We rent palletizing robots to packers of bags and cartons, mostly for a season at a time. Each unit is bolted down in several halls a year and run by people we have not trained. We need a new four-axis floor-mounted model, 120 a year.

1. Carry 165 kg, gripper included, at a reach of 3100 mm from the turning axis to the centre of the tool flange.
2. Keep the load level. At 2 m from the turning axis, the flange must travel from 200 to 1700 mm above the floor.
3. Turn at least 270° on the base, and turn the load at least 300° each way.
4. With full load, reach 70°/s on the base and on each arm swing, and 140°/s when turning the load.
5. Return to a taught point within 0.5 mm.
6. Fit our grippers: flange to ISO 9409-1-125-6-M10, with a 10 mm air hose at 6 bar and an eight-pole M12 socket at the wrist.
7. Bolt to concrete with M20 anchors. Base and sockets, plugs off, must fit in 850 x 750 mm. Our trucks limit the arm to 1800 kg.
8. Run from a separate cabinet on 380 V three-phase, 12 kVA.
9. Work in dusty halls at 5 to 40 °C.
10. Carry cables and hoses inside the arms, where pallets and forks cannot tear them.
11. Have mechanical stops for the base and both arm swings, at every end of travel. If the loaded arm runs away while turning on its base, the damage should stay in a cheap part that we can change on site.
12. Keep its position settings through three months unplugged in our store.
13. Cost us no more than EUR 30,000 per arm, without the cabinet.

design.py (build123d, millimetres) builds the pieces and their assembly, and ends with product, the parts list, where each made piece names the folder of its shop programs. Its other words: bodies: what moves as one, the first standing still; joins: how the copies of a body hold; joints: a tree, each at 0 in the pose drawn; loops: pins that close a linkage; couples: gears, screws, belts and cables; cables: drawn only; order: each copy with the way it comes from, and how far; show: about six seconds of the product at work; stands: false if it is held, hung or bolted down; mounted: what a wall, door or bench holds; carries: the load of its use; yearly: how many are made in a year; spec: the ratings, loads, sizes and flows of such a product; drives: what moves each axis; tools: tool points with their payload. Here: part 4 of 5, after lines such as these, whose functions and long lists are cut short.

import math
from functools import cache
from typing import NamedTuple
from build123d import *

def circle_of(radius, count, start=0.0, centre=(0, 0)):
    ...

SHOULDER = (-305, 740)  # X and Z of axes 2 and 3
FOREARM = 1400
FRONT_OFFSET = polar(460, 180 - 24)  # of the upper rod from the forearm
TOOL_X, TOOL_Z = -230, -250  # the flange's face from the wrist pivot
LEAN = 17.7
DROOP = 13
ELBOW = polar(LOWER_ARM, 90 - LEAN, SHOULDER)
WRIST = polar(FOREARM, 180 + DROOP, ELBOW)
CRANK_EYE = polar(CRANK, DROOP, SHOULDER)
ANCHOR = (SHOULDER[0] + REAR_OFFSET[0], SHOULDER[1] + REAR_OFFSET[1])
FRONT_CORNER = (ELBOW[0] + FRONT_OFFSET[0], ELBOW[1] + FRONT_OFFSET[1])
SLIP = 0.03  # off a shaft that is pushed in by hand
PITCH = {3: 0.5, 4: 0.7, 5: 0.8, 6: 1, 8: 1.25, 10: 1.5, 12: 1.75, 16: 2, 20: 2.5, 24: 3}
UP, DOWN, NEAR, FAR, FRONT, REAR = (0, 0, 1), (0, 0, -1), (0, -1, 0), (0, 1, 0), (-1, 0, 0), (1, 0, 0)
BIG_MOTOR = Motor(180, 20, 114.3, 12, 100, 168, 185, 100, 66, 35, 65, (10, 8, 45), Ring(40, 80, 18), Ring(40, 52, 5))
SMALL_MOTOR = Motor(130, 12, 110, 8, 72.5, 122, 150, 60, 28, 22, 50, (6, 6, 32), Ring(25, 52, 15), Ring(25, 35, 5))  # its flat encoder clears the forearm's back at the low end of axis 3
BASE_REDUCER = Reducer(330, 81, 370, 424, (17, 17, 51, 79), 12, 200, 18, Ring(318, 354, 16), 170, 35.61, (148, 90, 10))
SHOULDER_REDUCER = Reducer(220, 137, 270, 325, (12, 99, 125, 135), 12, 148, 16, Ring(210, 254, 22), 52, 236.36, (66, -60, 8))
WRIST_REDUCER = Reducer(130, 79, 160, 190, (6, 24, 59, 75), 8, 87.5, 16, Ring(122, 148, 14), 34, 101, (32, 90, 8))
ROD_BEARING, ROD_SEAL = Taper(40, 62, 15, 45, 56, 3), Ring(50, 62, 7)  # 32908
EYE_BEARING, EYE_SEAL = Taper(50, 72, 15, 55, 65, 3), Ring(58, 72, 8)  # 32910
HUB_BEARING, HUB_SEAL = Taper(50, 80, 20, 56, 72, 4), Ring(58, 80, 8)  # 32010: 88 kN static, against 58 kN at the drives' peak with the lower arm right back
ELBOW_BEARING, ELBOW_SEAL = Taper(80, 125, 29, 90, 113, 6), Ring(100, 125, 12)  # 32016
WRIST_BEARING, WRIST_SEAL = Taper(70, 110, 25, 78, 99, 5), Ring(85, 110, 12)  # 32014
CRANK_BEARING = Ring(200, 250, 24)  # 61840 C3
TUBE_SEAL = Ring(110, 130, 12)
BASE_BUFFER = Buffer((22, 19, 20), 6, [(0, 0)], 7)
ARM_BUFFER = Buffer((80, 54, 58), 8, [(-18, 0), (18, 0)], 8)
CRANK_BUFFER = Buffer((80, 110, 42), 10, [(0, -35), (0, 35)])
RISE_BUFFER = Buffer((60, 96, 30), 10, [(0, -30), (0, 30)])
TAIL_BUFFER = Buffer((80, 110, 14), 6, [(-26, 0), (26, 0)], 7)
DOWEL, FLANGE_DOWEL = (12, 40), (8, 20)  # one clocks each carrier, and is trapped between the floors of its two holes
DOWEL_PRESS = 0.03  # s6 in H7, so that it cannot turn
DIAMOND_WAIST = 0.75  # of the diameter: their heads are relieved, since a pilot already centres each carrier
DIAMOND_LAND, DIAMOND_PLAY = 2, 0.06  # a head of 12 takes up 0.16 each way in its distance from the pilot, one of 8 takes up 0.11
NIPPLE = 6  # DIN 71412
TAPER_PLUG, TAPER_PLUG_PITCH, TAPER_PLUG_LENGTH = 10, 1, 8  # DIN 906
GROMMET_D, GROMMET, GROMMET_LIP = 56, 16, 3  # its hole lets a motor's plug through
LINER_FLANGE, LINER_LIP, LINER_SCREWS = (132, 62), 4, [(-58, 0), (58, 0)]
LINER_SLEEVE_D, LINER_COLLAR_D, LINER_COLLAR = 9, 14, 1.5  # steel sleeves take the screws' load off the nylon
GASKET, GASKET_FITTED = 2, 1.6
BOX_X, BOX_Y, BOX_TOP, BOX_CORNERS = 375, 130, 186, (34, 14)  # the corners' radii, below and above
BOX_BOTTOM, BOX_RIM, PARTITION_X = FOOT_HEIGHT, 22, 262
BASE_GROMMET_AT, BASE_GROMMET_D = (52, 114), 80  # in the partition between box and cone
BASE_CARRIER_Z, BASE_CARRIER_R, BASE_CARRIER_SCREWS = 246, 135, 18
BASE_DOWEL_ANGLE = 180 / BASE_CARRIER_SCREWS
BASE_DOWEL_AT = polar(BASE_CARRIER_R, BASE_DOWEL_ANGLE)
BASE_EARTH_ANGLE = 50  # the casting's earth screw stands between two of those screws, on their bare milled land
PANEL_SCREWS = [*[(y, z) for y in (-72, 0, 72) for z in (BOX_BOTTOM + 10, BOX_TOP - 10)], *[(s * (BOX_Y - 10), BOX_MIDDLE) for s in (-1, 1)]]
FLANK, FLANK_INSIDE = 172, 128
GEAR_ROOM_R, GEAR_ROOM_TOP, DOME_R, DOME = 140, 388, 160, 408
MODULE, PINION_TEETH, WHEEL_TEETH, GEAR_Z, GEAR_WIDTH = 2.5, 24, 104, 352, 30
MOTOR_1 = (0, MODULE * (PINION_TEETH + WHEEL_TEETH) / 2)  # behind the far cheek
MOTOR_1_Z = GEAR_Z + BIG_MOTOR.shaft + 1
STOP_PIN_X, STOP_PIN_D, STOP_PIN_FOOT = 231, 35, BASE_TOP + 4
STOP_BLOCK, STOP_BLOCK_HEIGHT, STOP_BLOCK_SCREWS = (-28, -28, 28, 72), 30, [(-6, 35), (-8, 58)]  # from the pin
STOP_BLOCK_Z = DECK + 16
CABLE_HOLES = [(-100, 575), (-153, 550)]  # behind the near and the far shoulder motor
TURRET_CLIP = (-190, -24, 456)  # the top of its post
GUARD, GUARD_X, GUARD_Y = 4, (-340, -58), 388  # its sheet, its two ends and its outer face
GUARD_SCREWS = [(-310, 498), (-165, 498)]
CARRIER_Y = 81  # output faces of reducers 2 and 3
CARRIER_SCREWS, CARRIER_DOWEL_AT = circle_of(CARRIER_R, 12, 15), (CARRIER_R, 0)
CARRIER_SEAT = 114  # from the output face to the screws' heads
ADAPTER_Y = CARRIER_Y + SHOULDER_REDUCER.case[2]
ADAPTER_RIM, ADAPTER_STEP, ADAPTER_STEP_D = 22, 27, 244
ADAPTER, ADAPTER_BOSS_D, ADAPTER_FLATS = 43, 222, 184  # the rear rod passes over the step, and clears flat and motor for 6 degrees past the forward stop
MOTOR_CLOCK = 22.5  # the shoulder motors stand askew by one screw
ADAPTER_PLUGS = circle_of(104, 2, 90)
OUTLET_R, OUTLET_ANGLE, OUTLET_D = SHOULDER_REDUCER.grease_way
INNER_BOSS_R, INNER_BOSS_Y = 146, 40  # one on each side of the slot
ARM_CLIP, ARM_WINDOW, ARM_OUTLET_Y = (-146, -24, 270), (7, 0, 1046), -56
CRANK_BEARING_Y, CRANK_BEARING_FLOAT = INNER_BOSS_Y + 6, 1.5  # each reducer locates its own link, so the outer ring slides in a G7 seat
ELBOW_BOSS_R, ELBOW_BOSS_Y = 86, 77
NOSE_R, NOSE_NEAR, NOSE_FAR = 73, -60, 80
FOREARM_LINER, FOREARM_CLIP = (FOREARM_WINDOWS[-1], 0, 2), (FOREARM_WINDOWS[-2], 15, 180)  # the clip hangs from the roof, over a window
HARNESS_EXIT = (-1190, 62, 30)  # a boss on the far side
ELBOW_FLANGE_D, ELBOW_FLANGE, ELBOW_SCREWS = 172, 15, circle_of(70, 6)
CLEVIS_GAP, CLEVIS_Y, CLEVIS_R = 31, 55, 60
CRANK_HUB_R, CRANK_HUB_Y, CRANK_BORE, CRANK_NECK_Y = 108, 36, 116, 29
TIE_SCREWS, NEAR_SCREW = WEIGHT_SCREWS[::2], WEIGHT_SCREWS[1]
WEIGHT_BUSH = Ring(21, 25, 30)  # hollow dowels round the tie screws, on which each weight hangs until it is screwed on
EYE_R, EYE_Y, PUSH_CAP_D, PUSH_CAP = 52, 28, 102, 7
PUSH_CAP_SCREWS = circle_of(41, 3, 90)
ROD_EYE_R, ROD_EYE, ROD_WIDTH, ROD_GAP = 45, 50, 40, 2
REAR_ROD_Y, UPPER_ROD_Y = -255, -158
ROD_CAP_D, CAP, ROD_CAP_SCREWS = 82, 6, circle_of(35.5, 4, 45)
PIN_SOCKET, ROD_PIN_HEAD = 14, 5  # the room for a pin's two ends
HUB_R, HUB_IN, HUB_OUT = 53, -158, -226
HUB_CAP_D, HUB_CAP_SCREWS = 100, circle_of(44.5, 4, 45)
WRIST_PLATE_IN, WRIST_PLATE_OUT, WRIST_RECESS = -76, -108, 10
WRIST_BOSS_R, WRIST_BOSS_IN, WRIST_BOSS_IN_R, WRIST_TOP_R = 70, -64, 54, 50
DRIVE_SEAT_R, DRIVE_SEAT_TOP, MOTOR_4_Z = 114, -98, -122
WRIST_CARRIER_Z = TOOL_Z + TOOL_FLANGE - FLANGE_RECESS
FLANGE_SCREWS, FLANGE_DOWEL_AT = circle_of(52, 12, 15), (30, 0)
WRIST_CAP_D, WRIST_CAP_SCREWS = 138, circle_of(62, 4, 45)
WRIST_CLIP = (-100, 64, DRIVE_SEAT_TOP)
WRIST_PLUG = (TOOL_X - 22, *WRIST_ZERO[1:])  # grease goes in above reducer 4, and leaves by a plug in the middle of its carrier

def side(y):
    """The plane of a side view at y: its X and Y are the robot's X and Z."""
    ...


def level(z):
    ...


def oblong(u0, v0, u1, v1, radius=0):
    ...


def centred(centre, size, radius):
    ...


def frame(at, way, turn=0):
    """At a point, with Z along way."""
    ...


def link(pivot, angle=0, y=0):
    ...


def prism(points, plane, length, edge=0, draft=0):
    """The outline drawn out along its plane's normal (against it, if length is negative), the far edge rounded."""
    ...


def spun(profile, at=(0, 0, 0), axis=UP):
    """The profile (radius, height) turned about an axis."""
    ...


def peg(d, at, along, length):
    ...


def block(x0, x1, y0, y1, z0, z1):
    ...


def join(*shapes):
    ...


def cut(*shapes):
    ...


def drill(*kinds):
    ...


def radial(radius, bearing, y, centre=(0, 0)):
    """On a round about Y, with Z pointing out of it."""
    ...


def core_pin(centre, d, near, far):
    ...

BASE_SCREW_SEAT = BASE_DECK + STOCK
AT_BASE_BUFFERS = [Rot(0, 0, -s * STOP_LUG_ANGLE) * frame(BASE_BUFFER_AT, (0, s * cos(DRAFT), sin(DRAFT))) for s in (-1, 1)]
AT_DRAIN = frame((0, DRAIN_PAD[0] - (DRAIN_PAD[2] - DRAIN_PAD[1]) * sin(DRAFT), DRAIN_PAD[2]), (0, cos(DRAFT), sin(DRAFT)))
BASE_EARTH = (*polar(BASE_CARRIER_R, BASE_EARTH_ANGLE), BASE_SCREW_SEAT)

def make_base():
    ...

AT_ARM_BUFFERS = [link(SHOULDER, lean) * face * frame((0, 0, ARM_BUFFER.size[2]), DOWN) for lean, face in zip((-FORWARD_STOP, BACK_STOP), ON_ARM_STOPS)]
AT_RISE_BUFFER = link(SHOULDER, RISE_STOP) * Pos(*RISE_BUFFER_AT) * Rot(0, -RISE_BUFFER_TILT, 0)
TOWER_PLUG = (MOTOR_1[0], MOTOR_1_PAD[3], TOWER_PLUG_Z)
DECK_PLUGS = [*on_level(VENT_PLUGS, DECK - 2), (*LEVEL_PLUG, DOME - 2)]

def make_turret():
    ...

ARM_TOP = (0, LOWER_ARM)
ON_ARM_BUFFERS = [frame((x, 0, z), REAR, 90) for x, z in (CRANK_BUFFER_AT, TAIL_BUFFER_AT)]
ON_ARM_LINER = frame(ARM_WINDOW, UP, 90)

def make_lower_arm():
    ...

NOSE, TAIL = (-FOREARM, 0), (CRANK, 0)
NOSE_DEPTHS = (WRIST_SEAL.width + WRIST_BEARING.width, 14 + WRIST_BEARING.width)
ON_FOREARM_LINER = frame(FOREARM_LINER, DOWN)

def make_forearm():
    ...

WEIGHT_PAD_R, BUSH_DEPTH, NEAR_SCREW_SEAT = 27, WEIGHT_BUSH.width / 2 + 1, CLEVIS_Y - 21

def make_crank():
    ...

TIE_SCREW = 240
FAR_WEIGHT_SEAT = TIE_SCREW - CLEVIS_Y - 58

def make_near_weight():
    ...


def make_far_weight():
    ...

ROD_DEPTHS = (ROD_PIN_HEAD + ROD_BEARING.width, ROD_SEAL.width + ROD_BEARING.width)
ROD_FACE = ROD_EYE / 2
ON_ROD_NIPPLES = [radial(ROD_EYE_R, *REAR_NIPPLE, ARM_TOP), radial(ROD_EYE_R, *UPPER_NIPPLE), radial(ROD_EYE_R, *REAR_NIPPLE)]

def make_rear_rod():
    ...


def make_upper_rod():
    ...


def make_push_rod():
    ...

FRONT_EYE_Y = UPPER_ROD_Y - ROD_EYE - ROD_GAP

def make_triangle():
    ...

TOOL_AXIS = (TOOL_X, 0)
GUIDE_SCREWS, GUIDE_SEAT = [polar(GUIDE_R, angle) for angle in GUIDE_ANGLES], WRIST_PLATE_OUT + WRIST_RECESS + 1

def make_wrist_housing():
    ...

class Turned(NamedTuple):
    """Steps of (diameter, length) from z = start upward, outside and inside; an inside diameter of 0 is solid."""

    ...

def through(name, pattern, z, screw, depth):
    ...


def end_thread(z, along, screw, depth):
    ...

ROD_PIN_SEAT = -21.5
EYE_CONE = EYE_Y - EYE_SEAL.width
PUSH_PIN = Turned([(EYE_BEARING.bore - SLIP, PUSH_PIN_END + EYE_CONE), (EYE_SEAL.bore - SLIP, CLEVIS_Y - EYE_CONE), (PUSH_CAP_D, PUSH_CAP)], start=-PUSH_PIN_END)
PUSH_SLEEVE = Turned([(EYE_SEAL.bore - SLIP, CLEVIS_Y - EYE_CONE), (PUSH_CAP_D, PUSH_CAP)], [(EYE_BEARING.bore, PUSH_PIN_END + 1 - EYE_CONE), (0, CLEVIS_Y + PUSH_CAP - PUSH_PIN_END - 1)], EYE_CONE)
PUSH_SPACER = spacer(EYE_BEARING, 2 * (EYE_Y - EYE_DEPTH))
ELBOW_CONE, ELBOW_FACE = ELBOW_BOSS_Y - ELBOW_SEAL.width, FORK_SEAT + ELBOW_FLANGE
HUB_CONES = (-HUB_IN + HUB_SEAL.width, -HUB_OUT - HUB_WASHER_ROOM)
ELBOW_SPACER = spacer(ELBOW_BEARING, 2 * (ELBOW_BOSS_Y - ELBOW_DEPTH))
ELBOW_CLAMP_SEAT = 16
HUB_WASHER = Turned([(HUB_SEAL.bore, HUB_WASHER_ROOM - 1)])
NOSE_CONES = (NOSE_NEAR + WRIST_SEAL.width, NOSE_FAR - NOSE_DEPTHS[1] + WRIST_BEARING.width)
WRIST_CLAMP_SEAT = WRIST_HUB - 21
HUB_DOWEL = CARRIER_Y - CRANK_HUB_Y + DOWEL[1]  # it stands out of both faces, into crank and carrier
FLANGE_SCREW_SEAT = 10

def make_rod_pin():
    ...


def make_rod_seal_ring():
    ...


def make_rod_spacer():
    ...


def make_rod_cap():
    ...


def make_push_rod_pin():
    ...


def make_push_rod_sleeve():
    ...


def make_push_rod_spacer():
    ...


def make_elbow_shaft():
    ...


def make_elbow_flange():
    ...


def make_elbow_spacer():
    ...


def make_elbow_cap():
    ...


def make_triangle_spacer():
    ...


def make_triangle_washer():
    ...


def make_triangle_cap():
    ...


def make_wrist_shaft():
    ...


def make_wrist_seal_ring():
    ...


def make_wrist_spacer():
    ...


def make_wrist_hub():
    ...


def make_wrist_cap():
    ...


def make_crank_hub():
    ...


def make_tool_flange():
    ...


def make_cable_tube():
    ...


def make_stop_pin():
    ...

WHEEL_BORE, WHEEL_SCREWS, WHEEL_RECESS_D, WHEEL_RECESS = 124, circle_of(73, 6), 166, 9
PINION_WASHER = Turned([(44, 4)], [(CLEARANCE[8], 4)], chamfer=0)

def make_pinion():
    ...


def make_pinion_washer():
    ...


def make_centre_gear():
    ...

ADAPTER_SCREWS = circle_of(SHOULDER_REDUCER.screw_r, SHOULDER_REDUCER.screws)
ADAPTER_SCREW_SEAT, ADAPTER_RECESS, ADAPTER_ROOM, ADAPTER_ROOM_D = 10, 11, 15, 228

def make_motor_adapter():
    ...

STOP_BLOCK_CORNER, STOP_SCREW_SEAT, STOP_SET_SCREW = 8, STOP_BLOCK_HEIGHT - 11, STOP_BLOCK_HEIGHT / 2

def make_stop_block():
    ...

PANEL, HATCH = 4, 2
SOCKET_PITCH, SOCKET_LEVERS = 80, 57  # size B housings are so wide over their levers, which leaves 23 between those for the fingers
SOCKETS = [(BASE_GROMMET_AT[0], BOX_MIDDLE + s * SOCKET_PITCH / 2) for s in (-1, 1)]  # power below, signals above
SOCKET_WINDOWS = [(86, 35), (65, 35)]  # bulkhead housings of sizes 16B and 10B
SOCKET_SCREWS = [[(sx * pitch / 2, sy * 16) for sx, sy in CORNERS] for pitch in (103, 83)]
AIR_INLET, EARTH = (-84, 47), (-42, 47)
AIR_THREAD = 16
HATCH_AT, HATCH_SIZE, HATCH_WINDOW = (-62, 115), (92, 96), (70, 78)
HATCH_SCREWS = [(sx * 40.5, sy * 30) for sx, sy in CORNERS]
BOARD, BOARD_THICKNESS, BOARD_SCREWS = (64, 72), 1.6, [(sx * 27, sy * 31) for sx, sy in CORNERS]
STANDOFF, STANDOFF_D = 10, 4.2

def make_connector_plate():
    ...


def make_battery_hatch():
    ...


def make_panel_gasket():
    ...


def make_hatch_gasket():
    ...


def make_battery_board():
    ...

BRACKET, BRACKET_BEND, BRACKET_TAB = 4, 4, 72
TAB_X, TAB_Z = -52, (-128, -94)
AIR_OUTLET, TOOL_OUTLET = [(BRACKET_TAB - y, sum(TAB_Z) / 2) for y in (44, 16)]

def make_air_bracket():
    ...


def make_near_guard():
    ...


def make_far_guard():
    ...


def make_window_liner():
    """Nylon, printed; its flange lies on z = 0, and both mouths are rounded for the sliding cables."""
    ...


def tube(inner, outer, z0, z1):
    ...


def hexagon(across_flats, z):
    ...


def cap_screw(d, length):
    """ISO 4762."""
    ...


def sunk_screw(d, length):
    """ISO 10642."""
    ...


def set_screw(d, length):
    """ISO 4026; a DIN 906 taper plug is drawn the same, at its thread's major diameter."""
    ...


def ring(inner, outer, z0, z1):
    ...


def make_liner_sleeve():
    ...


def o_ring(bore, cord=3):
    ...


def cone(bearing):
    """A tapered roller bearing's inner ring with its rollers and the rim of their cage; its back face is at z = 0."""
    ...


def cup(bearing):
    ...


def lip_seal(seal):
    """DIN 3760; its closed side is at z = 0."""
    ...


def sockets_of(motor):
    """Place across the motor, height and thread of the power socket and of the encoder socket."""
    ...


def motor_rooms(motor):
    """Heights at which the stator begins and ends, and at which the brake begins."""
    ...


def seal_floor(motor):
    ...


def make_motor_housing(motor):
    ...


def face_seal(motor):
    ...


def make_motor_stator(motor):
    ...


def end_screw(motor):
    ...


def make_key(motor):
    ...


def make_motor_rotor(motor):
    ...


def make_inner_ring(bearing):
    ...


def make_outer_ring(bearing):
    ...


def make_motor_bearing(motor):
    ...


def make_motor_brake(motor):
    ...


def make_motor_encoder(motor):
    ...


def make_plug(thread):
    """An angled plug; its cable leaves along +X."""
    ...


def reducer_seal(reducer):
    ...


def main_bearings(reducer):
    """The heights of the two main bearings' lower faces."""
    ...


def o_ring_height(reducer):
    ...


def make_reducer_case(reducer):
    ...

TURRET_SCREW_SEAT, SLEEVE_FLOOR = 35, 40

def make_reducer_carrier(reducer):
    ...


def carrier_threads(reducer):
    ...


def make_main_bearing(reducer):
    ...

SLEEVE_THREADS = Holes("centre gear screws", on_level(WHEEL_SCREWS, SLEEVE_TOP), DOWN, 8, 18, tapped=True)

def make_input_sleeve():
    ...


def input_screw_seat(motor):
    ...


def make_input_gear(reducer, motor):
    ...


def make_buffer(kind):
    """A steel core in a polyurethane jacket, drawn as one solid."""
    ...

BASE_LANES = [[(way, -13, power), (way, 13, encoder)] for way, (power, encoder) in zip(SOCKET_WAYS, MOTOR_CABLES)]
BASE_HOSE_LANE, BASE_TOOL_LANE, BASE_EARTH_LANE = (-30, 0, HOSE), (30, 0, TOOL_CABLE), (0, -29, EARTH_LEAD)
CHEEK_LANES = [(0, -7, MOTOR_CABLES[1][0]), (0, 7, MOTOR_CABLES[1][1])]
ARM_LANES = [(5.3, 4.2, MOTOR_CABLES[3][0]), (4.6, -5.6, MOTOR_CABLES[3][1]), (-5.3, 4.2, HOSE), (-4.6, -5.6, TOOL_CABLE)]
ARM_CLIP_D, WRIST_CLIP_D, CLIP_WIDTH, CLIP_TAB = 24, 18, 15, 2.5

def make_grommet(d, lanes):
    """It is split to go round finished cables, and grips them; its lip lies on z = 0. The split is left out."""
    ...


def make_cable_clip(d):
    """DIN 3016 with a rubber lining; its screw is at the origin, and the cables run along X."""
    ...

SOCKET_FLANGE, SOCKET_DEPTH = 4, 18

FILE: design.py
def make_socket(window, screws):
    """A bulkhead housing with its insert; its two locking levers are drawn open, and in one with it."""
    length, half = 2 * screws[-1][0] + 10, SOCKET_LEVERS / 2
    hinge_x, handle_x = length / 2 - 32, length / 2 + 8
    with BuildPart() as socket:
        for s in (-1, 1):
            add(prism([(s * (hinge_x - 8), 7, 6), (s * handle_x, 22, 2), (s * handle_x, 36, 2), (s * (hinge_x - 8), 24, 6)], side(-half), -SOCKET_LEVERS))
        cut(block(3 - handle_x, handle_x - 3, 3 - half, half - 3, 0, 40))
        join(*[core_pin((s * hinge_x, 17), 7, 1 - half, half - 1) for s in (-1, 1)])
        add(prism(centred((0, 0), (length, 43), 4), Plane.XY, SOCKET_FLANGE))
        add(prism(centred((0, 0), (length - 20, 42), 5), Plane.XY, 29, 1))
        cut(prism(centred((0, 0), (length - 28, 34), 3), level(29), -14))
        add(prism(centred((0, 0), (window[0] - 2, window[1] - 2), 3), Plane.XY, -SOCKET_DEPTH))
        drill(through("screws", screws, SOCKET_FLANGE, 4, SOCKET_FLANGE))
    return socket.part


TOOL_SOCKET_BACK = 18


def make_tool_socket():
    """An M12 socket to IEC 61076-2-101 on the end of its cable; its mouth and its bulkhead thread point to -Z."""
    with BuildPart() as socket:
        revolve(Turned([(AIR_THREAD, 14), (14, TOOL_SOCKET_BACK)], [(12, 9), (0, 5 + TOOL_SOCKET_BACK)], -14).section(), Axis.Z)
        extrude(hexagon(19, 0), amount=5)
    return socket.part


def make_grease_nipple():
    """DIN 71412 A; its taper thread points to -Z."""
    with BuildPart() as nipple:
        add(spun([(0, -5), (NIPPLE / 2, -5), (NIPPLE / 2, 4), (2.3, 5), (2.3, 7), (3.25, 8.5, 1), (2, 11), (0, 11)]))
        extrude(hexagon(7, 0.5), amount=3)
    return nipple.part


@cache
def dowel(d, length, head):
    """A diamond pin: the shank is round, and the head on top bears only on two lands, toward +Y and -Y. X lies along the line to the pilot's axis."""
    land, waist = DIAMOND_LAND / 2, DIAMOND_WAIST * d / 2
    crown = math.sqrt((d - DIAMOND_PLAY) ** 2 / 4 - land**2)
    relief = [(waist, 0), (2 * land - waist, 2 * crown), (d, 2 * crown), (d, -2 * crown), (2 * land - waist, -2 * crown)]
    with BuildPart() as pin:
        revolve(Turned([(d + DOWEL_PRESS, length - head), (d - DIAMOND_PLAY, head)], chamfer=0.1 * d).section(), Axis.Z)
        cut(*[prism([(s * x, y) for x, y in relief], level(length - head), length) for s in (-1, 1)])
    return pin.part


def make_air_coupling():
    """A bulkhead push-in union for 10 mm hose; its thread points to -Z."""
    with BuildPart() as coupling:
        revolve(tube(8, AIR_THREAD, -20, 16), Axis.Z)
        extrude(hexagon(19, 0), amount=6)
        revolve(tube(0, 8, -20, 16), Axis.Z, mode=Mode.SUBTRACT)
    return coupling.part


LUG, LUG_BARREL, LOCK_WASHER = 1, (13, 16), 0.7  # the barrel's place across the stud, clear of a socket wrench on the nut, and its end


def make_earth_lug():
    """An angled ring terminal for 6 mm2 and an M6 stud."""
    with BuildPart() as lug:
        add(prism(oblong(-6, -6, 6, LUG_BARREL[0] + 3, 5.5), Plane.XY, LUG))
        add(peg(6, (0, LUG_BARREL[0], 0), UP, LUG_BARREL[1]))
        Hole(3.2)
    return lug.part


def make_nut(d, across_flats, height, collar=0):
    with BuildPart() as nut:
        extrude(hexagon(across_flats, 0), amount=height)
        if collar:
            revolve(tube(0, across_flats - 1, height, height + collar), Axis.Z)
        Hole(d / 2)
    return nut.part


# ================================================================ Where everything stands
def facing(place, centre, y, way, turn=0):
    return place * frame((centre[0], y, centre[1]), way, turn)


def spread(places, pattern, z, way=UP):
    return [place * frame((x, y, z), way) for place in places for x, y in pattern]


def raised(places, *heights, way=UP):
    return [place * frame((0, 0, z), way) for place in places for z in heights]


def pair(places, top, bottom):
    """Two bearings or seals that face each other along each place's Z, with their backs at these heights."""
    return [place * frame((0, 0, z), way) for place in places for z, way in ((top, DOWN), (bottom, UP))]


ORIGIN = (0, 0)
AT_ARM, AT_CRANK, AT_FOREARM = link(SHOULDER, LEAN), link(SHOULDER, -DROOP), link(ELBOW, -DROOP)
AT_PUSH_ROD, AT_REAR_ROD, AT_UPPER_ROD = link(CRANK_EYE, LEAN), link(ANCHOR, LEAN, REAR_ROD_Y), link(FRONT_CORNER, -90 - DROOP, UPPER_ROD_Y)
AT_TRIANGLE, AT_WRIST = link(ELBOW), link(WRIST)

AT_REDUCER_1 = Pos(0, 0, BASE_CARRIER_Z)
AT_CASES = [facing(Location(), SHOULDER, s * CARRIER_Y, (0, s, 0)) for s in (-1, 1)]
AT_CARRIERS = [facing(AT_ARM, ORIGIN, -CARRIER_Y, NEAR), facing(AT_CRANK, ORIGIN, CARRIER_Y, FAR)]
AT_ADAPTERS = [facing(Location(), SHOULDER, -ADAPTER_Y, NEAR, MOTOR_CLOCK), facing(Location(), SHOULDER, ADAPTER_Y, FAR, 180 - MOTOR_CLOCK)]
AT_MOTORS = [Pos(*MOTOR_1, MOTOR_1_Z), *raised(AT_ADAPTERS, ADAPTER)]
AT_ROTORS = [AT_MOTORS[0] * Rot(0, 0, 180 / PINION_TEETH), *AT_MOTORS[1:]]
AT_REDUCER_4 = AT_WRIST * Pos(*TOOL_AXIS, WRIST_CARRIER_Z)
AT_CASE_4 = AT_REDUCER_4 * Rot(0, 0, 180 / WRIST_REDUCER.screws)
AT_MOTOR_4 = AT_WRIST * frame((*TOOL_AXIS, MOTOR_4_Z), UP, 180)
AT_FLANGE = AT_WRIST * Pos(*TOOL_AXIS, TOOL_Z)
AT_PINION = AT_ROTORS[0] * Pos(0, 0, GEAR_Z - MOTOR_1_Z)

ROD_PIVOTS = [facing(AT_REAR_ROD, ORIGIN, -ROD_FACE, NEAR), facing(AT_REAR_ROD, ARM_TOP, -ROD_FACE, NEAR), facing(AT_TRIANGLE, FRONT_OFFSET, FRONT_EYE_Y - ROD_FACE, NEAR), facing(AT_UPPER_ROD, (0, FOREARM), -ROD_FACE, NEAR)]
PUSH_PIVOTS = [facing(place, TAIL, 0, NEAR) for place in (AT_CRANK, AT_FOREARM)]
AT_ELBOW = [facing(AT_ARM, ARM_TOP, 0, way) for way in (NEAR, FAR)]
AT_HUB = facing(AT_TRIANGLE, ORIGIN, 0, NEAR)
AT_NOSE = facing(AT_FOREARM, NOSE, 0, FAR)
AT_CRANK_HUB = facing(AT_CRANK, ORIGIN, 0, FAR)
AT_CRANK_BUFFER, AT_TAIL_BUFFER = (AT_ARM * place for place in ON_ARM_BUFFERS)
AT_GREASE = [*[Pos(*at) for at in DECK_PLUGS], frame(TOWER_PLUG, FAR), AT_DRAIN, AT_WRIST * frame(WRIST_PLUG, FAR), *raised([AT_REDUCER_4], 0, way=DOWN)]
AT_OUTLETS = [AT_ARM * radial(INNER_BOSS_R, OUTLET_ANGLE, ARM_OUTLET_Y), AT_CRANK * radial(CRANK_HUB_R, -OUTLET_ANGLE, 0)]
AT_TAPER_PLUGS = raised([*spread(AT_ADAPTERS, ADAPTER_PLUGS, ADAPTER_STEP), *AT_OUTLETS], -0.5)
AT_NIPPLES = [rod * place for rod, place in zip((AT_REAR_ROD, AT_UPPER_ROD, AT_REAR_ROD), ON_ROD_NIPPLES)]
AT_STOP = Pos(STOP_PIN_X, 0, STOP_BLOCK_Z)
AT_PANEL = frame((BOX_X + GASKET_FITTED, 0, 0), REAR)
AT_SOCKETS = spread([AT_PANEL], SOCKETS, PANEL)
AT_EARTHS = [AT_PANEL * frame((*EARTH, 0), DOWN, 0), frame(BASE_EARTH, DOWN, -90 - BASE_EARTH_ANGLE)]
AT_HATCH = AT_PANEL * Pos(*HATCH_AT, PANEL + GASKET_FITTED)
AT_BOARD = AT_HATCH * frame((0, 0, HATCH - STANDOFF), DOWN)
AT_BRACKET = AT_WRIST * Pos(0, WRIST_PLATE_IN, 0)
AT_AIR = [AT_PANEL * Pos(*AIR_INLET, PANEL), AT_BRACKET * frame((TAB_X, *AIR_OUTLET), REAR)]
AT_TOOL_SOCKET = AT_BRACKET * frame((TAB_X, *TOOL_OUTLET), REAR)
AT_BASE_GROMMET = frame((PARTITION_X, *BASE_GROMMET_AT), REAR)
AT_CHEEK_GROMMETS = [facing(Location(), CABLE_HOLES[0], -FLANK, NEAR), facing(Location(), CABLE_HOLES[1], FLANK, FAR, 180)]
AT_FOREARM_GROMMET = AT_FOREARM * frame(HARNESS_EXIT, FAR, 180)
AT_LINERS = [AT_ARM * ON_ARM_LINER, AT_FOREARM * ON_FOREARM_LINER]
AT_CLIPS = [Pos(*TURRET_CLIP), AT_ARM * frame(ARM_CLIP, REAR, -90), AT_FOREARM * frame(FOREARM_CLIP, DOWN), AT_WRIST * Pos(*WRIST_CLIP)]


def plug_places(which):
    """The cables of motor 1 leave downward, those of the others toward the rear."""
    motors = zip([*AT_MOTORS, AT_MOTOR_4], [BIG_MOTOR] * 3 + [SMALL_MOTOR], (-90, 0, 180, 180))
    return [place * frame((sockets_of(motor)[which][0], -motor.body / 2, sockets_of(motor)[which][1]), NEAR, turn) for place, motor, turn in motors]


AT_POWER_PLUGS, AT_ENCODER_PLUGS = plug_places(0), plug_places(1)
POWER_THREAD, ENCODER_THREAD = (socket[2] for socket in sockets_of(BIG_MOTOR))
ROD_CONES = (-ROD_PIN_HEAD, ROD_SEAL.width - ROD_EYE)
AT_ROD_SEALS = [*raised(ROD_PIVOTS[:3], ROD_CONES[1], way=DOWN), *raised(ROD_PIVOTS[3:], -ROD_EYE)]  # where a nipple feeds the eye, the lip points outward and lets the old grease out


def copies(piece, places):
    return [place * piece for place in places]


if __name__ == "__main__":
    assembly = Compound(children=[
        # Castings
        Location() * make_base(),  # Base-1
        Location() * make_turret(),  # Turret-1
        AT_ARM * make_lower_arm(),  # Lower arm-1
        AT_CRANK * make_crank(),  # Crank-1
        AT_CRANK * make_near_weight(),  # Near weight-1
        AT_CRANK * make_far_weight(),  # Far weight-1
        AT_PUSH_ROD * make_push_rod(),  # Push rod-1
        AT_FOREARM * make_forearm(),  # Forearm-1
        AT_TRIANGLE * make_triangle(),  # Triangle-1
        AT_REAR_ROD * make_rear_rod(),  # Rear rod-1
        AT_UPPER_ROD * make_upper_rod(),  # Upper rod-1
        AT_WRIST * make_wrist_housing(),  # Wrist housing-1
        # Axis 1
        AT_REDUCER_1 * make_reducer_case(BASE_REDUCER),  # Base reducer case-1
        AT_REDUCER_1 * make_reducer_carrier(BASE_REDUCER),  # Base reducer carrier-1
        *copies(make_main_bearing(BASE_REDUCER), raised([AT_REDUCER_1], *main_bearings(BASE_REDUCER))),  # Base main bearing
        AT_REDUCER_1 * Pos(0, 0, BASE_REDUCER.case[0]) * lip_seal(reducer_seal(BASE_REDUCER)),  # Base reducer seal-1
        AT_REDUCER_1 * make_input_sleeve(),  # Base reducer input-1
        AT_REDUCER_1 * Pos(0, 0, o_ring_height(BASE_REDUCER)) * o_ring(BASE_REDUCER.pilot_d - 5),  # Base O-ring-1
        *copies(cap_screw(12, 40), spread([AT_REDUCER_1], circle_of(BASE_REDUCER.screw_r, BASE_REDUCER.screws), TURRET_SCREW_SEAT, DOWN)),  # Turret screw
        *copies(cap_screw(16, 80), spread([Location()], circle_of(BASE_CARRIER_R, BASE_CARRIER_SCREWS), BASE_SCREW_SEAT, DOWN)),  # Base screw
        Location() * make_cable_tube(),  # Cable tube-1
        AT_REDUCER_1 * Pos(0, 0, 12) * o_ring(TUBE_SEAL.bore - 1),  # Tube O-ring-1
        frame((0, 0, DOME), DOWN) * lip_seal(TUBE_SEAL),  # Tube seal-1
        Pos(0, 0, GEAR_Z) * make_centre_gear(),  # Centre gear-1
        *copies(cap_screw(8, 35), spread([Location()], WHEEL_SCREWS, GEAR_Z + GEAR_WIDTH - WHEEL_RECESS)),  # Centre gear screw
        AT_PINION * make_pinion(),  # Pinion-1
        AT_PINION * Rot(180, 0, 0) * make_pinion_washer(),  # Pinion washer-1
        AT_PINION * frame((0, 0, -PINION_WASHER.end), DOWN) * cap_screw(8, 25),  # Pinion screw-1
        # Motors 1 to 3
        *copies(make_motor_housing(BIG_MOTOR), AT_MOTORS),  # Motor housing
        *copies(make_motor_stator(BIG_MOTOR), AT_MOTORS),  # Motor stator
        *copies(make_motor_rotor(BIG_MOTOR), AT_ROTORS),  # Motor rotor
        *copies(make_motor_bearing(BIG_MOTOR), raised(AT_MOTORS, 2, motor_rooms(BIG_MOTOR)[1] + 4)),  # Motor bearing
        *copies(lip_seal(BIG_MOTOR.seal), raised(AT_MOTORS, seal_floor(BIG_MOTOR), way=DOWN)),  # Motor seal
        *copies(make_motor_brake(BIG_MOTOR), AT_MOTORS),  # Motor brake
        *copies(make_motor_encoder(BIG_MOTOR), AT_MOTORS),  # Motor encoder
        *copies(make_key(BIG_MOTOR), AT_ROTORS),  # Motor key
        *copies(o_ring(face_seal(BIG_MOTOR)), raised(AT_MOTORS, 1.2)),  # Motor O-ring
        *copies(cap_screw(12, 35), spread(AT_MOTORS, circle_of(BIG_MOTOR.screw_r, 4, 45), BIG_MOTOR.flange)),  # Motor screw
        *copies(make_plug(POWER_THREAD), AT_POWER_PLUGS),  # Power plug
        *copies(make_plug(ENCODER_THREAD), AT_ENCODER_PLUGS),  # Encoder plug
        # Axes 2 and 3
        *copies(make_reducer_case(SHOULDER_REDUCER), AT_CASES),  # Shoulder reducer case
        *copies(make_reducer_carrier(SHOULDER_REDUCER), AT_CARRIERS),  # Shoulder reducer carrier
        *copies(make_main_bearing(SHOULDER_REDUCER), raised(AT_CASES, *main_bearings(SHOULDER_REDUCER))),  # Shoulder main bearing
        *copies(lip_seal(reducer_seal(SHOULDER_REDUCER)), raised(AT_CASES, SHOULDER_REDUCER.case[0])),  # Shoulder reducer seal
        *copies(make_input_gear(SHOULDER_REDUCER, BIG_MOTOR), AT_MOTORS[1:]),  # Shoulder input gear
        *copies(cap_screw(8, 45), raised(AT_MOTORS[1:], input_screw_seat(BIG_MOTOR), way=DOWN)),  # Input gear screw
        *copies(o_ring(SHOULDER_REDUCER.pilot_d - 5), raised(AT_CASES, o_ring_height(SHOULDER_REDUCER))),  # Shoulder O-ring
        *copies(cap_screw(16, 140), spread(AT_CARRIERS[:1], CARRIER_SCREWS, CARRIER_SEAT)),  # Lower arm screw
        *copies(cap_screw(16, 180), spread(AT_CARRIERS[1:], CARRIER_SCREWS, CARRIER_SEAT)),  # Crank screw
        *copies(make_motor_adapter(), AT_ADAPTERS),  # Motor adapter
        *copies(cap_screw(12, 60), spread(AT_ADAPTERS, ADAPTER_SCREWS, ADAPTER_SCREW_SEAT)),  # Adapter screw
        *copies(ring(10.2, 16, 0, 1), AT_GREASE),  # Plug seal
        *copies(cap_screw(10, 12), raised(AT_GREASE, 1)),  # Grease plug
        *copies(set_screw(TAPER_PLUG, TAPER_PLUG_LENGTH), AT_TAPER_PLUGS),  # Taper plug
        AT_CRANK_HUB * make_crank_hub(),  # Crank hub-1
        AT_CRANK_HUB * Pos(0, 0, CRANK_BEARING_Y) * make_inner_ring(CRANK_BEARING),  # Crank bearing inner-1
        AT_CRANK_HUB * Pos(0, 0, CRANK_BEARING_Y) * make_outer_ring(CRANK_BEARING),  # Crank bearing outer-1
        *copies(dowel(*DOWEL, DOWEL[1] / 2), [AT_REDUCER_1 * Pos(*BASE_DOWEL_AT, -DOWEL[1] / 2) * Rot(0, 0, BASE_DOWEL_ANGLE), *spread(AT_CARRIERS[:1], [CARRIER_DOWEL_AT], -DOWEL[1] / 2)]),  # Carrier dowel
        AT_CRANK_HUB * Pos(*CARRIER_DOWEL_AT, (CRANK_HUB_Y + CARRIER_Y - HUB_DOWEL) / 2) * dowel(DOWEL[0], HUB_DOWEL, DOWEL[1] / 2),  # Hub dowel-1
        *copies(ring(WEIGHT_BUSH.bore, WEIGHT_BUSH.d, -WEIGHT_BUSH.width / 2, WEIGHT_BUSH.width / 2), [facing(AT_CRANK, at, s * CLEVIS_Y, FAR) for s in (-1, 1) for at in TIE_SCREWS]),  # Weight dowel
        facing(AT_CRANK, NEAR_SCREW, NEAR_SCREW_SEAT, FAR) * cap_screw(20, 130),  # Near weight screw-1
        *copies(cap_screw(20, TIE_SCREW), [facing(AT_CRANK, at, FAR_WEIGHT_SEAT, FAR) for at in TIE_SCREWS]),  # Weight screw
        # Elbow and triangle
        AT_ELBOW[0] * make_elbow_shaft(),  # Elbow shaft-1
        *copies(make_elbow_flange(), AT_ELBOW),  # Elbow flange
        *copies(cap_screw(10, 25), spread(AT_ELBOW, ELBOW_SCREWS, ELBOW_FACE - 10)),  # Elbow flange screw
        *copies(cone(ELBOW_BEARING), pair(AT_ELBOW[:1], ELBOW_CONE, -ELBOW_CONE)),  # Elbow cone
        *copies(cup(ELBOW_BEARING), pair(AT_ELBOW[:1], ELBOW_CONE, -ELBOW_CONE)),  # Elbow cup
        *copies(lip_seal(ELBOW_SEAL), pair(AT_ELBOW[:1], ELBOW_BOSS_Y, -ELBOW_BOSS_Y)),  # Elbow seal
        AT_ELBOW[0] * Pos(0, 0, -ELBOW_SPACER.end / 2) * make_elbow_spacer(),  # Elbow spacer-1
        AT_ELBOW[1] * Pos(0, 0, ELBOW_FACE) * make_elbow_cap(),  # Elbow cap-1
        AT_ELBOW[1] * Pos(0, 0, ELBOW_FACE + ELBOW_CLAMP_SEAT) * cap_screw(20, 50),  # Shaft screw-1
        *copies(cone(HUB_BEARING), pair([AT_HUB], *HUB_CONES[::-1])),  # Triangle cone
        *copies(cup(HUB_BEARING), pair([AT_HUB], *HUB_CONES[::-1])),  # Triangle cup
        AT_HUB * Pos(0, 0, -HUB_IN) * lip_seal(HUB_SEAL),  # Triangle seal-1
        AT_HUB * Pos(0, 0, HUB_CONES[0] + HUB_BEARING.width) * make_triangle_spacer(),  # Triangle spacer-1
        AT_HUB * Pos(0, 0, HUB_CONES[1]) * make_triangle_washer(),  # Triangle washer-1
        AT_HUB * Pos(0, 0, HUB_CONES[1] + HUB_WASHER.end) * sunk_screw(12, 30),  # Triangle screw-1
        AT_HUB * Pos(0, 0, -HUB_OUT) * make_triangle_cap(),  # Triangle cap-1
        # Push rod pivots
        *copies(make_push_rod_pin(), PUSH_PIVOTS),  # Push rod pin
        *copies(make_push_rod_sleeve(), raised(PUSH_PIVOTS, 0, way=DOWN)),  # Push rod sleeve
        *copies(make_push_rod_spacer(), raised(PUSH_PIVOTS, -PUSH_SPACER.end / 2)),  # Push rod spacer
        *copies(sunk_screw(12, 35), raised(PUSH_PIVOTS, -PUSH_SLEEVE.end, way=DOWN)),  # Sleeve screw
        *copies(sunk_screw(6, 16), spread(PUSH_PIVOTS, PUSH_CAP_SCREWS, PUSH_PIN.end)),  # Pin flange screw
        *copies(cone(EYE_BEARING), pair(PUSH_PIVOTS, EYE_CONE, -EYE_CONE)),  # Eye cone
        *copies(cup(EYE_BEARING), pair(PUSH_PIVOTS, EYE_CONE, -EYE_CONE)),  # Eye cup
        *copies(lip_seal(EYE_SEAL), pair(PUSH_PIVOTS, EYE_Y, -EYE_Y)),  # Eye seal
        # Levelling rod pivots: anchor, rear corner, front corner, wrist
        *copies(make_rod_pin(), ROD_PIVOTS),  # Rod pin
        *copies(cap_screw(16, 70), raised(ROD_PIVOTS, ROD_PIN_SEAT)),  # Rod pin screw
        *copies(cone(ROD_BEARING), pair(ROD_PIVOTS, *ROD_CONES)),  # Rod cone
        *copies(cup(ROD_BEARING), pair(ROD_PIVOTS, *ROD_CONES)),  # Rod cup
        *copies(make_rod_spacer(), raised(ROD_PIVOTS, ROD_DEPTHS[1] - ROD_EYE)),  # Rod spacer
        *copies(lip_seal(ROD_SEAL), AT_ROD_SEALS),  # Rod seal
        *copies(make_rod_seal_ring(), raised(ROD_PIVOTS, -ROD_EYE - ROD_GAP)),  # Rod seal ring
        *copies(make_rod_cap(), ROD_PIVOTS),  # Rod cap
        *copies(sunk_screw(4, 12), [*spread(ROD_PIVOTS, ROD_CAP_SCREWS, CAP), *spread([AT_HUB], HUB_CAP_SCREWS, CAP - HUB_OUT), *spread([AT_NOSE], WRIST_CAP_SCREWS, NOSE_FAR + CAP)]),  # Cap screw
        *copies(make_grease_nipple(), AT_NIPPLES),  # Grease nipple
        # Wrist pivot
        AT_NOSE * make_wrist_shaft(),  # Wrist shaft-1
        *copies(cone(WRIST_BEARING), pair([AT_NOSE], *NOSE_CONES[::-1])),  # Wrist cone
        *copies(cup(WRIST_BEARING), pair([AT_NOSE], *NOSE_CONES[::-1])),  # Wrist cup
        AT_NOSE * Pos(0, 0, NOSE_NEAR) * lip_seal(WRIST_SEAL),  # Wrist seal-1
        AT_NOSE * Pos(0, 0, WRIST_BOSS_IN) * make_wrist_seal_ring(),  # Wrist seal ring-1
        AT_NOSE * Pos(0, 0, NOSE_NEAR + NOSE_DEPTHS[0]) * make_wrist_spacer(),  # Wrist spacer-1
        AT_NOSE * frame((0, 0, WRIST_PLATE_OUT), DOWN) * make_wrist_hub(),  # Wrist hub-1
        AT_NOSE * frame((0, 0, WRIST_PLATE_OUT - WRIST_CLAMP_SEAT), DOWN) * cap_screw(20, 50),  # Shaft screw-2
        AT_NOSE * Pos(0, 0, NOSE_FAR) * make_wrist_cap(),  # Wrist cap-1
        # Axis 4
        AT_CASE_4 * make_reducer_case(WRIST_REDUCER),  # Wrist reducer case-1
        AT_REDUCER_4 * make_reducer_carrier(WRIST_REDUCER),  # Wrist reducer carrier-1
        *copies(make_main_bearing(WRIST_REDUCER), raised([AT_REDUCER_4], *main_bearings(WRIST_REDUCER))),  # Wrist main bearing
        AT_REDUCER_4 * Pos(0, 0, WRIST_REDUCER.case[0]) * lip_seal(reducer_seal(WRIST_REDUCER)),  # Wrist reducer seal-1
        AT_MOTOR_4 * make_input_gear(WRIST_REDUCER, SMALL_MOTOR),  # Wrist input gear-1
        AT_MOTOR_4 * frame((0, 0, input_screw_seat(SMALL_MOTOR)), DOWN) * cap_screw(6, 40),  # Wrist gear screw-1
        AT_REDUCER_4 * Pos(0, 0, o_ring_height(WRIST_REDUCER)) * o_ring(WRIST_REDUCER.pilot_d - 5),  # Wrist O-ring-1
        *copies(cap_screw(8, 50), spread([AT_CASE_4], circle_of(WRIST_REDUCER.screw_r, WRIST_REDUCER.screws), WRIST_REDUCER.case[1], DOWN)),  # Wrist reducer screw
        AT_FLANGE * make_tool_flange(),  # Tool flange-1

        AT_REDUCER_4 * Pos(*FLANGE_DOWEL_AT, -FLANGE_DOWEL[1] / 2) * dowel(*FLANGE_DOWEL, FLANGE_DOWEL[1] / 2),  # Flange dowel-1
        *copies(cap_screw(8, 30), spread([AT_FLANGE], FLANGE_SCREWS, FLANGE_SCREW_SEAT, DOWN)),  # Flange screw
        AT_MOTOR_4 * make_motor_housing(SMALL_MOTOR),  # Wrist motor housing-1
        AT_MOTOR_4 * make_motor_stator(SMALL_MOTOR),  # Wrist motor stator-1
        AT_MOTOR_4 * make_motor_rotor(SMALL_MOTOR),  # Wrist motor rotor-1
        *copies(make_motor_bearing(SMALL_MOTOR), raised([AT_MOTOR_4], 2, motor_rooms(SMALL_MOTOR)[1] + 4)),  # Wrist motor bearing
        AT_MOTOR_4 * frame((0, 0, seal_floor(SMALL_MOTOR)), DOWN) * lip_seal(SMALL_MOTOR.seal),  # Wrist motor seal-1
        AT_MOTOR_4 * make_motor_brake(SMALL_MOTOR),  # Wrist motor brake-1
        AT_MOTOR_4 * make_motor_encoder(SMALL_MOTOR),  # Wrist motor encoder-1
        AT_MOTOR_4 * make_key(SMALL_MOTOR),  # Wrist motor key-1
        AT_MOTOR_4 * Pos(0, 0, 1.2) * o_ring(face_seal(SMALL_MOTOR)),  # Wrist motor O-ring-1
        *copies(cap_screw(8, 25), spread([AT_MOTOR_4], circle_of(SMALL_MOTOR.screw_r, 4, 45), SMALL_MOTOR.flange)),  # Wrist motor screw
        # Stops
        AT_STOP * make_stop_block(),  # Stop block-1
        Pos(STOP_PIN_X, 0, 0) * make_stop_pin(),  # Stop pin-1
        AT_STOP * frame(((STOP_PIN_D - SLIP) / 2 + 10, 0, STOP_SET_SCREW), REAR) * set_screw(8, 10),  # Stop set screw-1
        *copies(cap_screw(10, 35), spread([AT_STOP], STOP_BLOCK_SCREWS, STOP_SCREW_SEAT)),  # Stop block screw
        *copies(make_buffer(BASE_BUFFER), AT_BASE_BUFFERS),  # Base buffer
        AT_TAIL_BUFFER * make_buffer(TAIL_BUFFER),  # Tail buffer-1
        *copies(cap_screw(6, 20), [*spread(AT_BASE_BUFFERS, BASE_BUFFER.places, BASE_BUFFER.seat), *spread([AT_TAIL_BUFFER], TAIL_BUFFER.places, TAIL_BUFFER.seat)]),  # Small buffer screw
        AT_RISE_BUFFER * make_buffer(RISE_BUFFER),  # Rise buffer-1
        AT_CRANK_BUFFER * make_buffer(CRANK_BUFFER),  # Crank buffer-1
        *copies(cap_screw(10, 30), [*spread([AT_RISE_BUFFER], RISE_BUFFER.places, RISE_BUFFER.seat), *spread([AT_CRANK_BUFFER], CRANK_BUFFER.places, CRANK_BUFFER.seat)]),  # Buffer screw
        *copies(make_buffer(ARM_BUFFER), AT_ARM_BUFFERS),  # Arm buffer
        *copies(cap_screw(8, 25), spread(AT_ARM_BUFFERS, ARM_BUFFER.places, ARM_BUFFER.seat)),  # Arm buffer screw
        # What holds and guides the harness
        AT_BASE_GROMMET * make_grommet(BASE_GROMMET_D, [*[lane for lanes in BASE_LANES for lane in lanes], BASE_HOSE_LANE, BASE_TOOL_LANE, BASE_EARTH_LANE]),  # Base grommet-1
        *copies(make_grommet(GROMMET_D, CHEEK_LANES), AT_CHEEK_GROMMETS),  # Cheek grommet
        AT_FOREARM_GROMMET * make_grommet(GROMMET_D, ARM_LANES),  # Forearm grommet-1
        *copies(make_window_liner(), AT_LINERS),  # Window liner
        *copies(make_liner_sleeve(), spread(AT_LINERS, LINER_SCREWS, 0)),  # Liner sleeve
        *copies(cap_screw(6, 16), spread(AT_LINERS, LINER_SCREWS, LINER_LIP + LINER_COLLAR)),  # Liner screw
        *copies(make_cable_clip(ARM_CLIP_D), AT_CLIPS[:3]),  # Harness clip
        AT_CLIPS[3] * make_cable_clip(WRIST_CLIP_D),  # Wrist clip-1
        *copies(cap_screw(6, 12), raised(AT_CLIPS, CLIP_TAB)),  # Clip screw
        Location() * make_near_guard(),  # Near guard-1
        Location() * make_far_guard(),  # Far guard-1
        *copies(cap_screw(8, 16), [frame((x, s * (FLANK + GUARD), z), (0, s, 0)) for s in (-1, 1) for x, z in GUARD_SCREWS]),  # Guard screw
        # Connectors, batteries and air
        AT_PANEL * make_connector_plate(),  # Connector plate-1
        AT_PANEL * Pos(0, 0, -GASKET_FITTED) * make_panel_gasket(),  # Panel gasket-1
        *copies(cap_screw(10, 20), spread([AT_PANEL], PANEL_SCREWS, PANEL)),  # Panel screw
        AT_SOCKETS[0] * make_socket(SOCKET_WINDOWS[0], SOCKET_SCREWS[0]),  # Power socket-1
        AT_SOCKETS[1] * make_socket(SOCKET_WINDOWS[1], SOCKET_SCREWS[1]),  # Signal socket-1
        *copies(cap_screw(4, 8), [at for place, screws in zip(AT_SOCKETS, SOCKET_SCREWS) for at in spread([place], screws, SOCKET_FLANGE)]),  # Socket screw
        *copies(cap_screw(4, 8), spread([AT_HATCH], HATCH_SCREWS, HATCH)),  # Hatch screw
        *copies(cap_screw(6, 12), [AT_PANEL * Pos(*EARTH, PANEL), AT_EARTHS[1] * Pos(0, 0, LOCK_WASHER + LUG)]),  # Earth screw
        *copies(ring(6.4, 11, 0, LOCK_WASHER), AT_EARTHS),  # Earth lock washer
        *copies(make_earth_lug(), raised(AT_EARTHS, LOCK_WASHER)),  # Earth lug
        AT_EARTHS[0] * Pos(0, 0, LOCK_WASHER + LUG) * make_nut(6, 10, 5.2),  # Earth nut-1
        AT_HATCH * make_battery_hatch(),  # Battery hatch-1
        AT_HATCH * Pos(0, 0, -GASKET_FITTED) * make_hatch_gasket(),  # Hatch gasket-1
        *copies(ring(3, STANDOFF_D, 0, STANDOFF), spread([AT_HATCH], BOARD_SCREWS, HATCH, DOWN)),  # Standoff
        AT_BOARD * make_battery_board(),  # Battery board-1
        *copies(cap_screw(3, 6), spread([AT_BOARD], BOARD_SCREWS, BOARD_THICKNESS)),  # Board screw
        AT_BRACKET * make_air_bracket(),  # Air bracket-1
        *copies(cap_screw(8, 35), [facing(AT_WRIST, at, GUIDE_SEAT, NEAR) for at in GUIDE_SCREWS]),  # Bracket screw
        *copies(make_nut(8, 13, 6.8, 2.4), [facing(AT_BRACKET, at, BRACKET, FAR) for at in GUIDE_SCREWS]),  # Bracket nut
        *copies(make_air_coupling(), AT_AIR),  # Air coupling
        *copies(make_nut(AIR_THREAD, 19, 5), [*raised(AT_AIR[:1], -PANEL, way=DOWN), *raised(AT_AIR[1:], -BRACKET, way=DOWN)]),  # Air nut
        AT_TOOL_SOCKET * make_tool_socket(),  # Tool socket-1
        AT_TOOL_SOCKET * frame((0, 0, -BRACKET), DOWN) * make_nut(AIR_THREAD, 19, 3),  # Tool socket nut-1
    ])


# ================================================================ The product
ORANGE, BLACK, BLACKENED = "#f7941e paint", "black paint", "blackened steel"


def names(piece, first, last=None):
    return [f"{piece}-{k}" for k in range(first, (last or first) + 1)]


def made(name, material, finish):
    return {name: {"folder": name.lower().replace(" ", "_"), "material": material, "finish": finish}}


def bought(name, what, finish, material, grams, threads=None):
    return {name: {"bought": what, "finish": finish, "material": material, "grams": grams, **({"threads": threads} if threads else {})}}


def thread(male, d, pitch, start, way, length):
    return {"male": male, "d": d, "pitch": pitch, "from": list(start), "to": [a + length * b for a, b in zip(start, way)]}


def threads_of(*kinds):
    return [thread(False, holes.d, holes.pitch, at, holes.along, holes.depth) for holes in kinds for at in holes.mouths]


def motor_pieces(prefix, what, motor, grams):
    sockets = [thread(True, d, 1, (x, -motor.body / 2, z), NEAR, 10) for x, z, d in sockets_of(motor)]
    return {
        **bought(f"{prefix} housing", what, BLACK, "aluminium", grams[0], sockets),
        **bought(f"{prefix} stator", what, "copper", "steel", grams[1]),
        **bought(f"{prefix} rotor", what, "steel", "steel", grams[2], threads_of(end_thread(-motor.shaft, UP, end_screw(motor), 28))),
        **bought(f"{prefix} bearing", what, "steel", "steel", grams[3]),
        **bought(f"{prefix} brake", what, "zinc steel", "steel", grams[4]),
        **bought(f"{prefix} encoder", what, BLACK, "aluminium", grams[5]),
        **bought(f"{prefix} key", "parallel key DIN 6885 A {} x {} x {}".format(*motor.key), "steel", "steel", grams[6]),
        **bought(f"{prefix} seal", what, "black rubber", "rubber NBR", grams[7]),
        f"{prefix} O-ring": {"bought": f"ORING {face_seal(motor)}x3", "material": "rubber NBR"},
    }


def reducer_pieces(prefix, what, reducer, grams):
    return {
        **bought(f"{prefix} reducer case", what, ORANGE, "steel", grams[0]),
        **bought(f"{prefix} reducer carrier", what, "steel", "steel", grams[1], None if reducer is SHOULDER_REDUCER else threads_of(*carrier_threads(reducer))),
        **bought(f"{prefix} main bearing", what, "steel", "steel", grams[2]),
        **bought(f"{prefix} reducer seal", what, "black rubber", "rubber NBR", grams[3]),
        f"{prefix} O-ring": {"bought": f"ORING {reducer.pilot_d - 5}x3", "material": "rubber NBR"},
    }


def pivot_pieces(prefix, number, bearing, seal, grams):
    what = "tapered roller bearing {}, {} x {} x {}".format(number, *bearing)
    return {
        **bought(f"{prefix} cone", what, "steel", "steel", round(0.62 * grams)),
        **bought(f"{prefix} cup", what, "steel", "steel", round(0.38 * grams)),
        **bought(f"{prefix} seal", "shaft seal DIN 3760 {} x {} x {} NBR".format(*seal), "black rubber", "rubber NBR", round(grams / 20)),
    }


BIG_MOTOR_NAME = "AC servo motor 380 V 7.5 kW, 24 N m at 3000 rpm, 35 N m up to 1500 rpm, 3500 rpm at most, with 24 V 70 N m brake, absolute encoder, oil seal and thermal protector"
SMALL_MOTOR_NAME = "AC servo motor 380 V 1.5 kW, 9.5 N m at 1500 rpm, 3000 rpm at most, with 24 V 15 N m brake, absolute encoder, oil seal and thermal protector"
BASE_REDUCER_NAME = f"hollow cycloidal reducer, 320C class, {BASE_REDUCER.ratio}:1, 3100 N m"
SHOULDER_REDUCER_NAME = f"cycloidal reducer, 500N class, {SHOULDER_REDUCER.ratio}:1, 4900 N m at 15 rpm, 12200 N m peak"
WRIST_REDUCER_NAME = f"cycloidal reducer, 80N class, {WRIST_REDUCER.ratio}:1, 780 N m"
BUFFER_NAME = "stop buffer {} x {} x {}, steel core in a polyurethane jacket"
DOWEL_NAME = "hardened diamond locating pin {} x {}, shank s6, head relieved"
CAST = {
    "cast iron": ["Near weight", "Far weight"],
    "ductile iron": ["Base", "Turret", "Lower arm", "Crank", "Push rod", "Triangle", "Rear rod", "Upper rod", "Wrist housing"],
    "aluminium A356": ["Forearm"],
}
STEEL = {
    "alloy steel 42CrMo4": ["Elbow shaft", "Wrist shaft", "Rod pin", "Push rod pin", "Push rod sleeve", "Crank hub"],
    "steel C45": ["Elbow flange", "Elbow cap", "Triangle washer", "Pinion washer", "Wrist hub", "Tool flange", "Stop block", "Rod cap", "Triangle cap", "Wrist cap"],
}
BRIGHT = ["Push rod spacer", "Elbow spacer", "Triangle spacer", "Wrist spacer", "Rod seal ring", "Wrist seal ring"]
# All screws go in with thread locker. Those of reducers, adapters, stops and rod pins are class 12.9; the shafts' end screws are drawn to 90 kN (M16), 60 kN (M20) and 30 kN (M12).
# The carriers' faces and the pivot caps are bedded in anaerobic flange sealant, which is not drawn
SCREWS = {
    "Turret screw": "ISO4762 M12x40", "Base screw": "ISO4762 M16x80", "Centre gear screw": "ISO4762 M8x35", "Pinion screw": "ISO4762 M8x25",
    "Motor screw": "ISO4762 M12x35", "Input gear screw": "ISO4762 M8x45", "Lower arm screw": "ISO4762 M16x140", "Crank screw": "ISO4762 M16x180",
    "Adapter screw": "ISO4762 M12x60", "Grease plug": "ISO4762 M10x12", "Weight screw": f"ISO4762 M20x{TIE_SCREW}", "Elbow flange screw": "ISO4762 M10x25",
    "Shaft screw": "ISO4762 M20x50", "Triangle screw": "ISO10642 M12x30", "Sleeve screw": "ISO10642 M12x35", "Pin flange screw": "ISO10642 M6x16",
    "Rod pin screw": "ISO4762 M16x70", "Cap screw": "ISO10642 M4x12", "Wrist gear screw": "ISO4762 M6x40", "Flange screw": "ISO4762 M8x30",
    "Wrist motor screw": "ISO4762 M8x25", "Stop set screw": "ISO4026 M8x10", "Stop block screw": "ISO4762 M10x35", "Buffer screw": "ISO4762 M10x30",
    "Panel screw": "ISO4762 M10x20", "Socket screw": "ISO4762 M4x8", "Earth screw": "ISO4762 M6x12", "Board screw": "ISO4762 M3x6", "Bracket screw": "ISO4762 M8x35",
    "Arm buffer screw": "ISO4762 M8x25", "Hatch screw": "ISO4762 M4x8", "Liner screw": "ISO4762 M6x16", "Clip screw": "ISO4762 M6x12", "Small buffer screw": "ISO4762 M6x20", "Near weight screw": "ISO4762 M20x130",
    "Guard screw": "ISO4762 M8x16",
}

PIECES = {
    **{name: made(name, material, ORANGE)[name] for material, group in CAST.items() for name in group},
    **{name: made(name, material, BLACKENED)[name] for material, group in STEEL.items() for name in group},
    **{name: made(name, "steel C45", "steel")[name] for name in BRIGHT},
    **made("Rod spacer", "alloy steel 42CrMo4", "steel"),
    **made("Motor adapter", "ductile iron", BLACK),
    **made("Pinion", "case-hardening steel 16MnCr5", "steel"),
    **made("Centre gear", "case-hardening steel 16MnCr5", "steel"),
    **made("Cable tube", "structural steel S355", BLACKENED),
    **made("Stop pin", "structural steel S355", ORANGE),
    **made("Connector plate", "mild steel S235", BLACK),
    **made("Battery hatch", "steel DC01", BLACK),
    **made("Air bracket", "mild steel S235", BLACK),
    **made("Near guard", "mild steel S235", BLACK),
    **made("Far guard", "mild steel S235", BLACK),
    **made("Battery board", "FR4", "green"),
    **made("Panel gasket", "rubber NBR", "black rubber"),
    **made("Hatch gasket", "rubber NBR", "black rubber"),
    **made("Window liner", "PA12", "#d9780f plastic"),
    **motor_pieces("Motor", BIG_MOTOR_NAME, BIG_MOTOR, (6200, 9200, 7400, 370, 2000, 900, 27, 7)),
    **motor_pieces("Wrist motor", SMALL_MOTOR_NAME, SMALL_MOTOR, (2300, 3100, 2300, 130, 700, 350, 9, 4)),
    **reducer_pieces("Base", BASE_REDUCER_NAME, BASE_REDUCER, (15500, 43000, 2400, 150)),
    **reducer_pieces("Shoulder", SHOULDER_REDUCER_NAME, SHOULDER_REDUCER, (13500, 37000, 2800, 120)),
    **reducer_pieces("Wrist", WRIST_REDUCER_NAME, WRIST_REDUCER, (3400, 6400, 550, 30)),
    **bought("Base reducer input", BASE_REDUCER_NAME, "steel", "steel", 6500, threads_of(SLEEVE_THREADS)),
    **bought("Shoulder input gear", SHOULDER_REDUCER_NAME, "steel", "steel", 950),
    **bought("Wrist input gear", WRIST_REDUCER_NAME, "steel", "steel", 350),
    **pivot_pieces("Rod", 32908, ROD_BEARING, ROD_SEAL, 160),
    **pivot_pieces("Eye", 32910, EYE_BEARING, EYE_SEAL, 190),
    **pivot_pieces("Triangle", 32010, HUB_BEARING, HUB_SEAL, 380),
    **pivot_pieces("Elbow", 32016, ELBOW_BEARING, ELBOW_SEAL, 1290),
    **pivot_pieces("Wrist", 32014, WRIST_BEARING, WRIST_SEAL, 850),
    **bought("Crank bearing inner", "sealed ball bearing 61840 C3, 200 x 250 x 24", "steel", "steel", 1650),
    **bought("Crank bearing outer", "sealed ball bearing 61840 C3, 200 x 250 x 24", "steel", "steel", 1050),
    **bought("Tube seal", "shaft seal DIN 3760 110 x 130 x 12 NBR", "black rubber", "rubber NBR", 60),
    "Tube O-ring": {"bought": f"ORING {TUBE_SEAL.bore - 1}x3", "material": "rubber NBR"},
    **bought("Power plug", "angled keyed servo power plug, 6 poles, 600 V 46 A", "black plastic", "zinc", 160, [thread(False, POWER_THREAD, 1, (0, 0, 0), UP, 10)]),
    **bought("Encoder plug", "angled keyed encoder plug, 10 poles, 30 V 3 A", "black plastic", "zinc", 50, [thread(False, ENCODER_THREAD, 1, (0, 0, 0), UP, 10)]),
    **bought("Power socket", "keyed modular connector with two levers and flange gasket, IP65, size 16B, three modules of 4 poles 830 V 40 A, one of 12 poles 250 V 10 A, and earth", "dark grey paint", "aluminium", 340),
    **bought("Signal socket", "keyed connector with two levers and flange gasket, IP65, size 10B, 42 poles 250 V 10 A", "dark grey paint", "aluminium", 220),
    **bought("Air coupling", "bulkhead push-in union with sealing ring, for 10 mm hose, 10 bar", "nickel", "brass", 35, [thread(True, AIR_THREAD, 1, (0, 0, 0), DOWN, 20)]),
    **bought("Air nut", "bulkhead nut M16 x 1", "nickel", "brass", 5, [thread(False, AIR_THREAD, 1, (0, 0, 0), UP, 5)]),
    **bought("Tool socket", "keyed bulkhead socket M12, 8 poles 30 V 2 A, IP67", "nickel", "brass", 25, [thread(True, AIR_THREAD, 1.5, (0, 0, 0), DOWN, 14)]),
    **bought("Tool socket nut", "bulkhead nut M16 x 1.5", "nickel", "brass", 3, [thread(False, AIR_THREAD, 1.5, (0, 0, 0), UP, 3)]),
    **bought("Grease nipple", f"grease nipple DIN 71412 A M{NIPPLE}", ORANGE, "steel", 3, [thread(True, NIPPLE, PITCH[NIPPLE], (0, 0, 0), DOWN, 5)]),
    **bought("Taper plug", f"taper plug DIN 906 M{TAPER_PLUG} x {TAPER_PLUG_PITCH}", BLACKENED, "steel", 4, [thread(True, TAPER_PLUG, TAPER_PLUG_PITCH, (0, 0, 0), DOWN, TAPER_PLUG_LENGTH)]),
    **bought("Weight dowel", "hollow dowel {} x {} x {}, m6".format(*WEIGHT_BUSH), "steel", "steel", 34),
    **bought("Carrier dowel", DOWEL_NAME.format(*DOWEL), "steel", "steel", 28),
    **bought("Hub dowel", DOWEL_NAME.format(DOWEL[0], HUB_DOWEL), "steel", "steel", 68),
    **bought("Flange dowel", DOWEL_NAME.format(*FLANGE_DOWEL), "steel", "steel", 6),
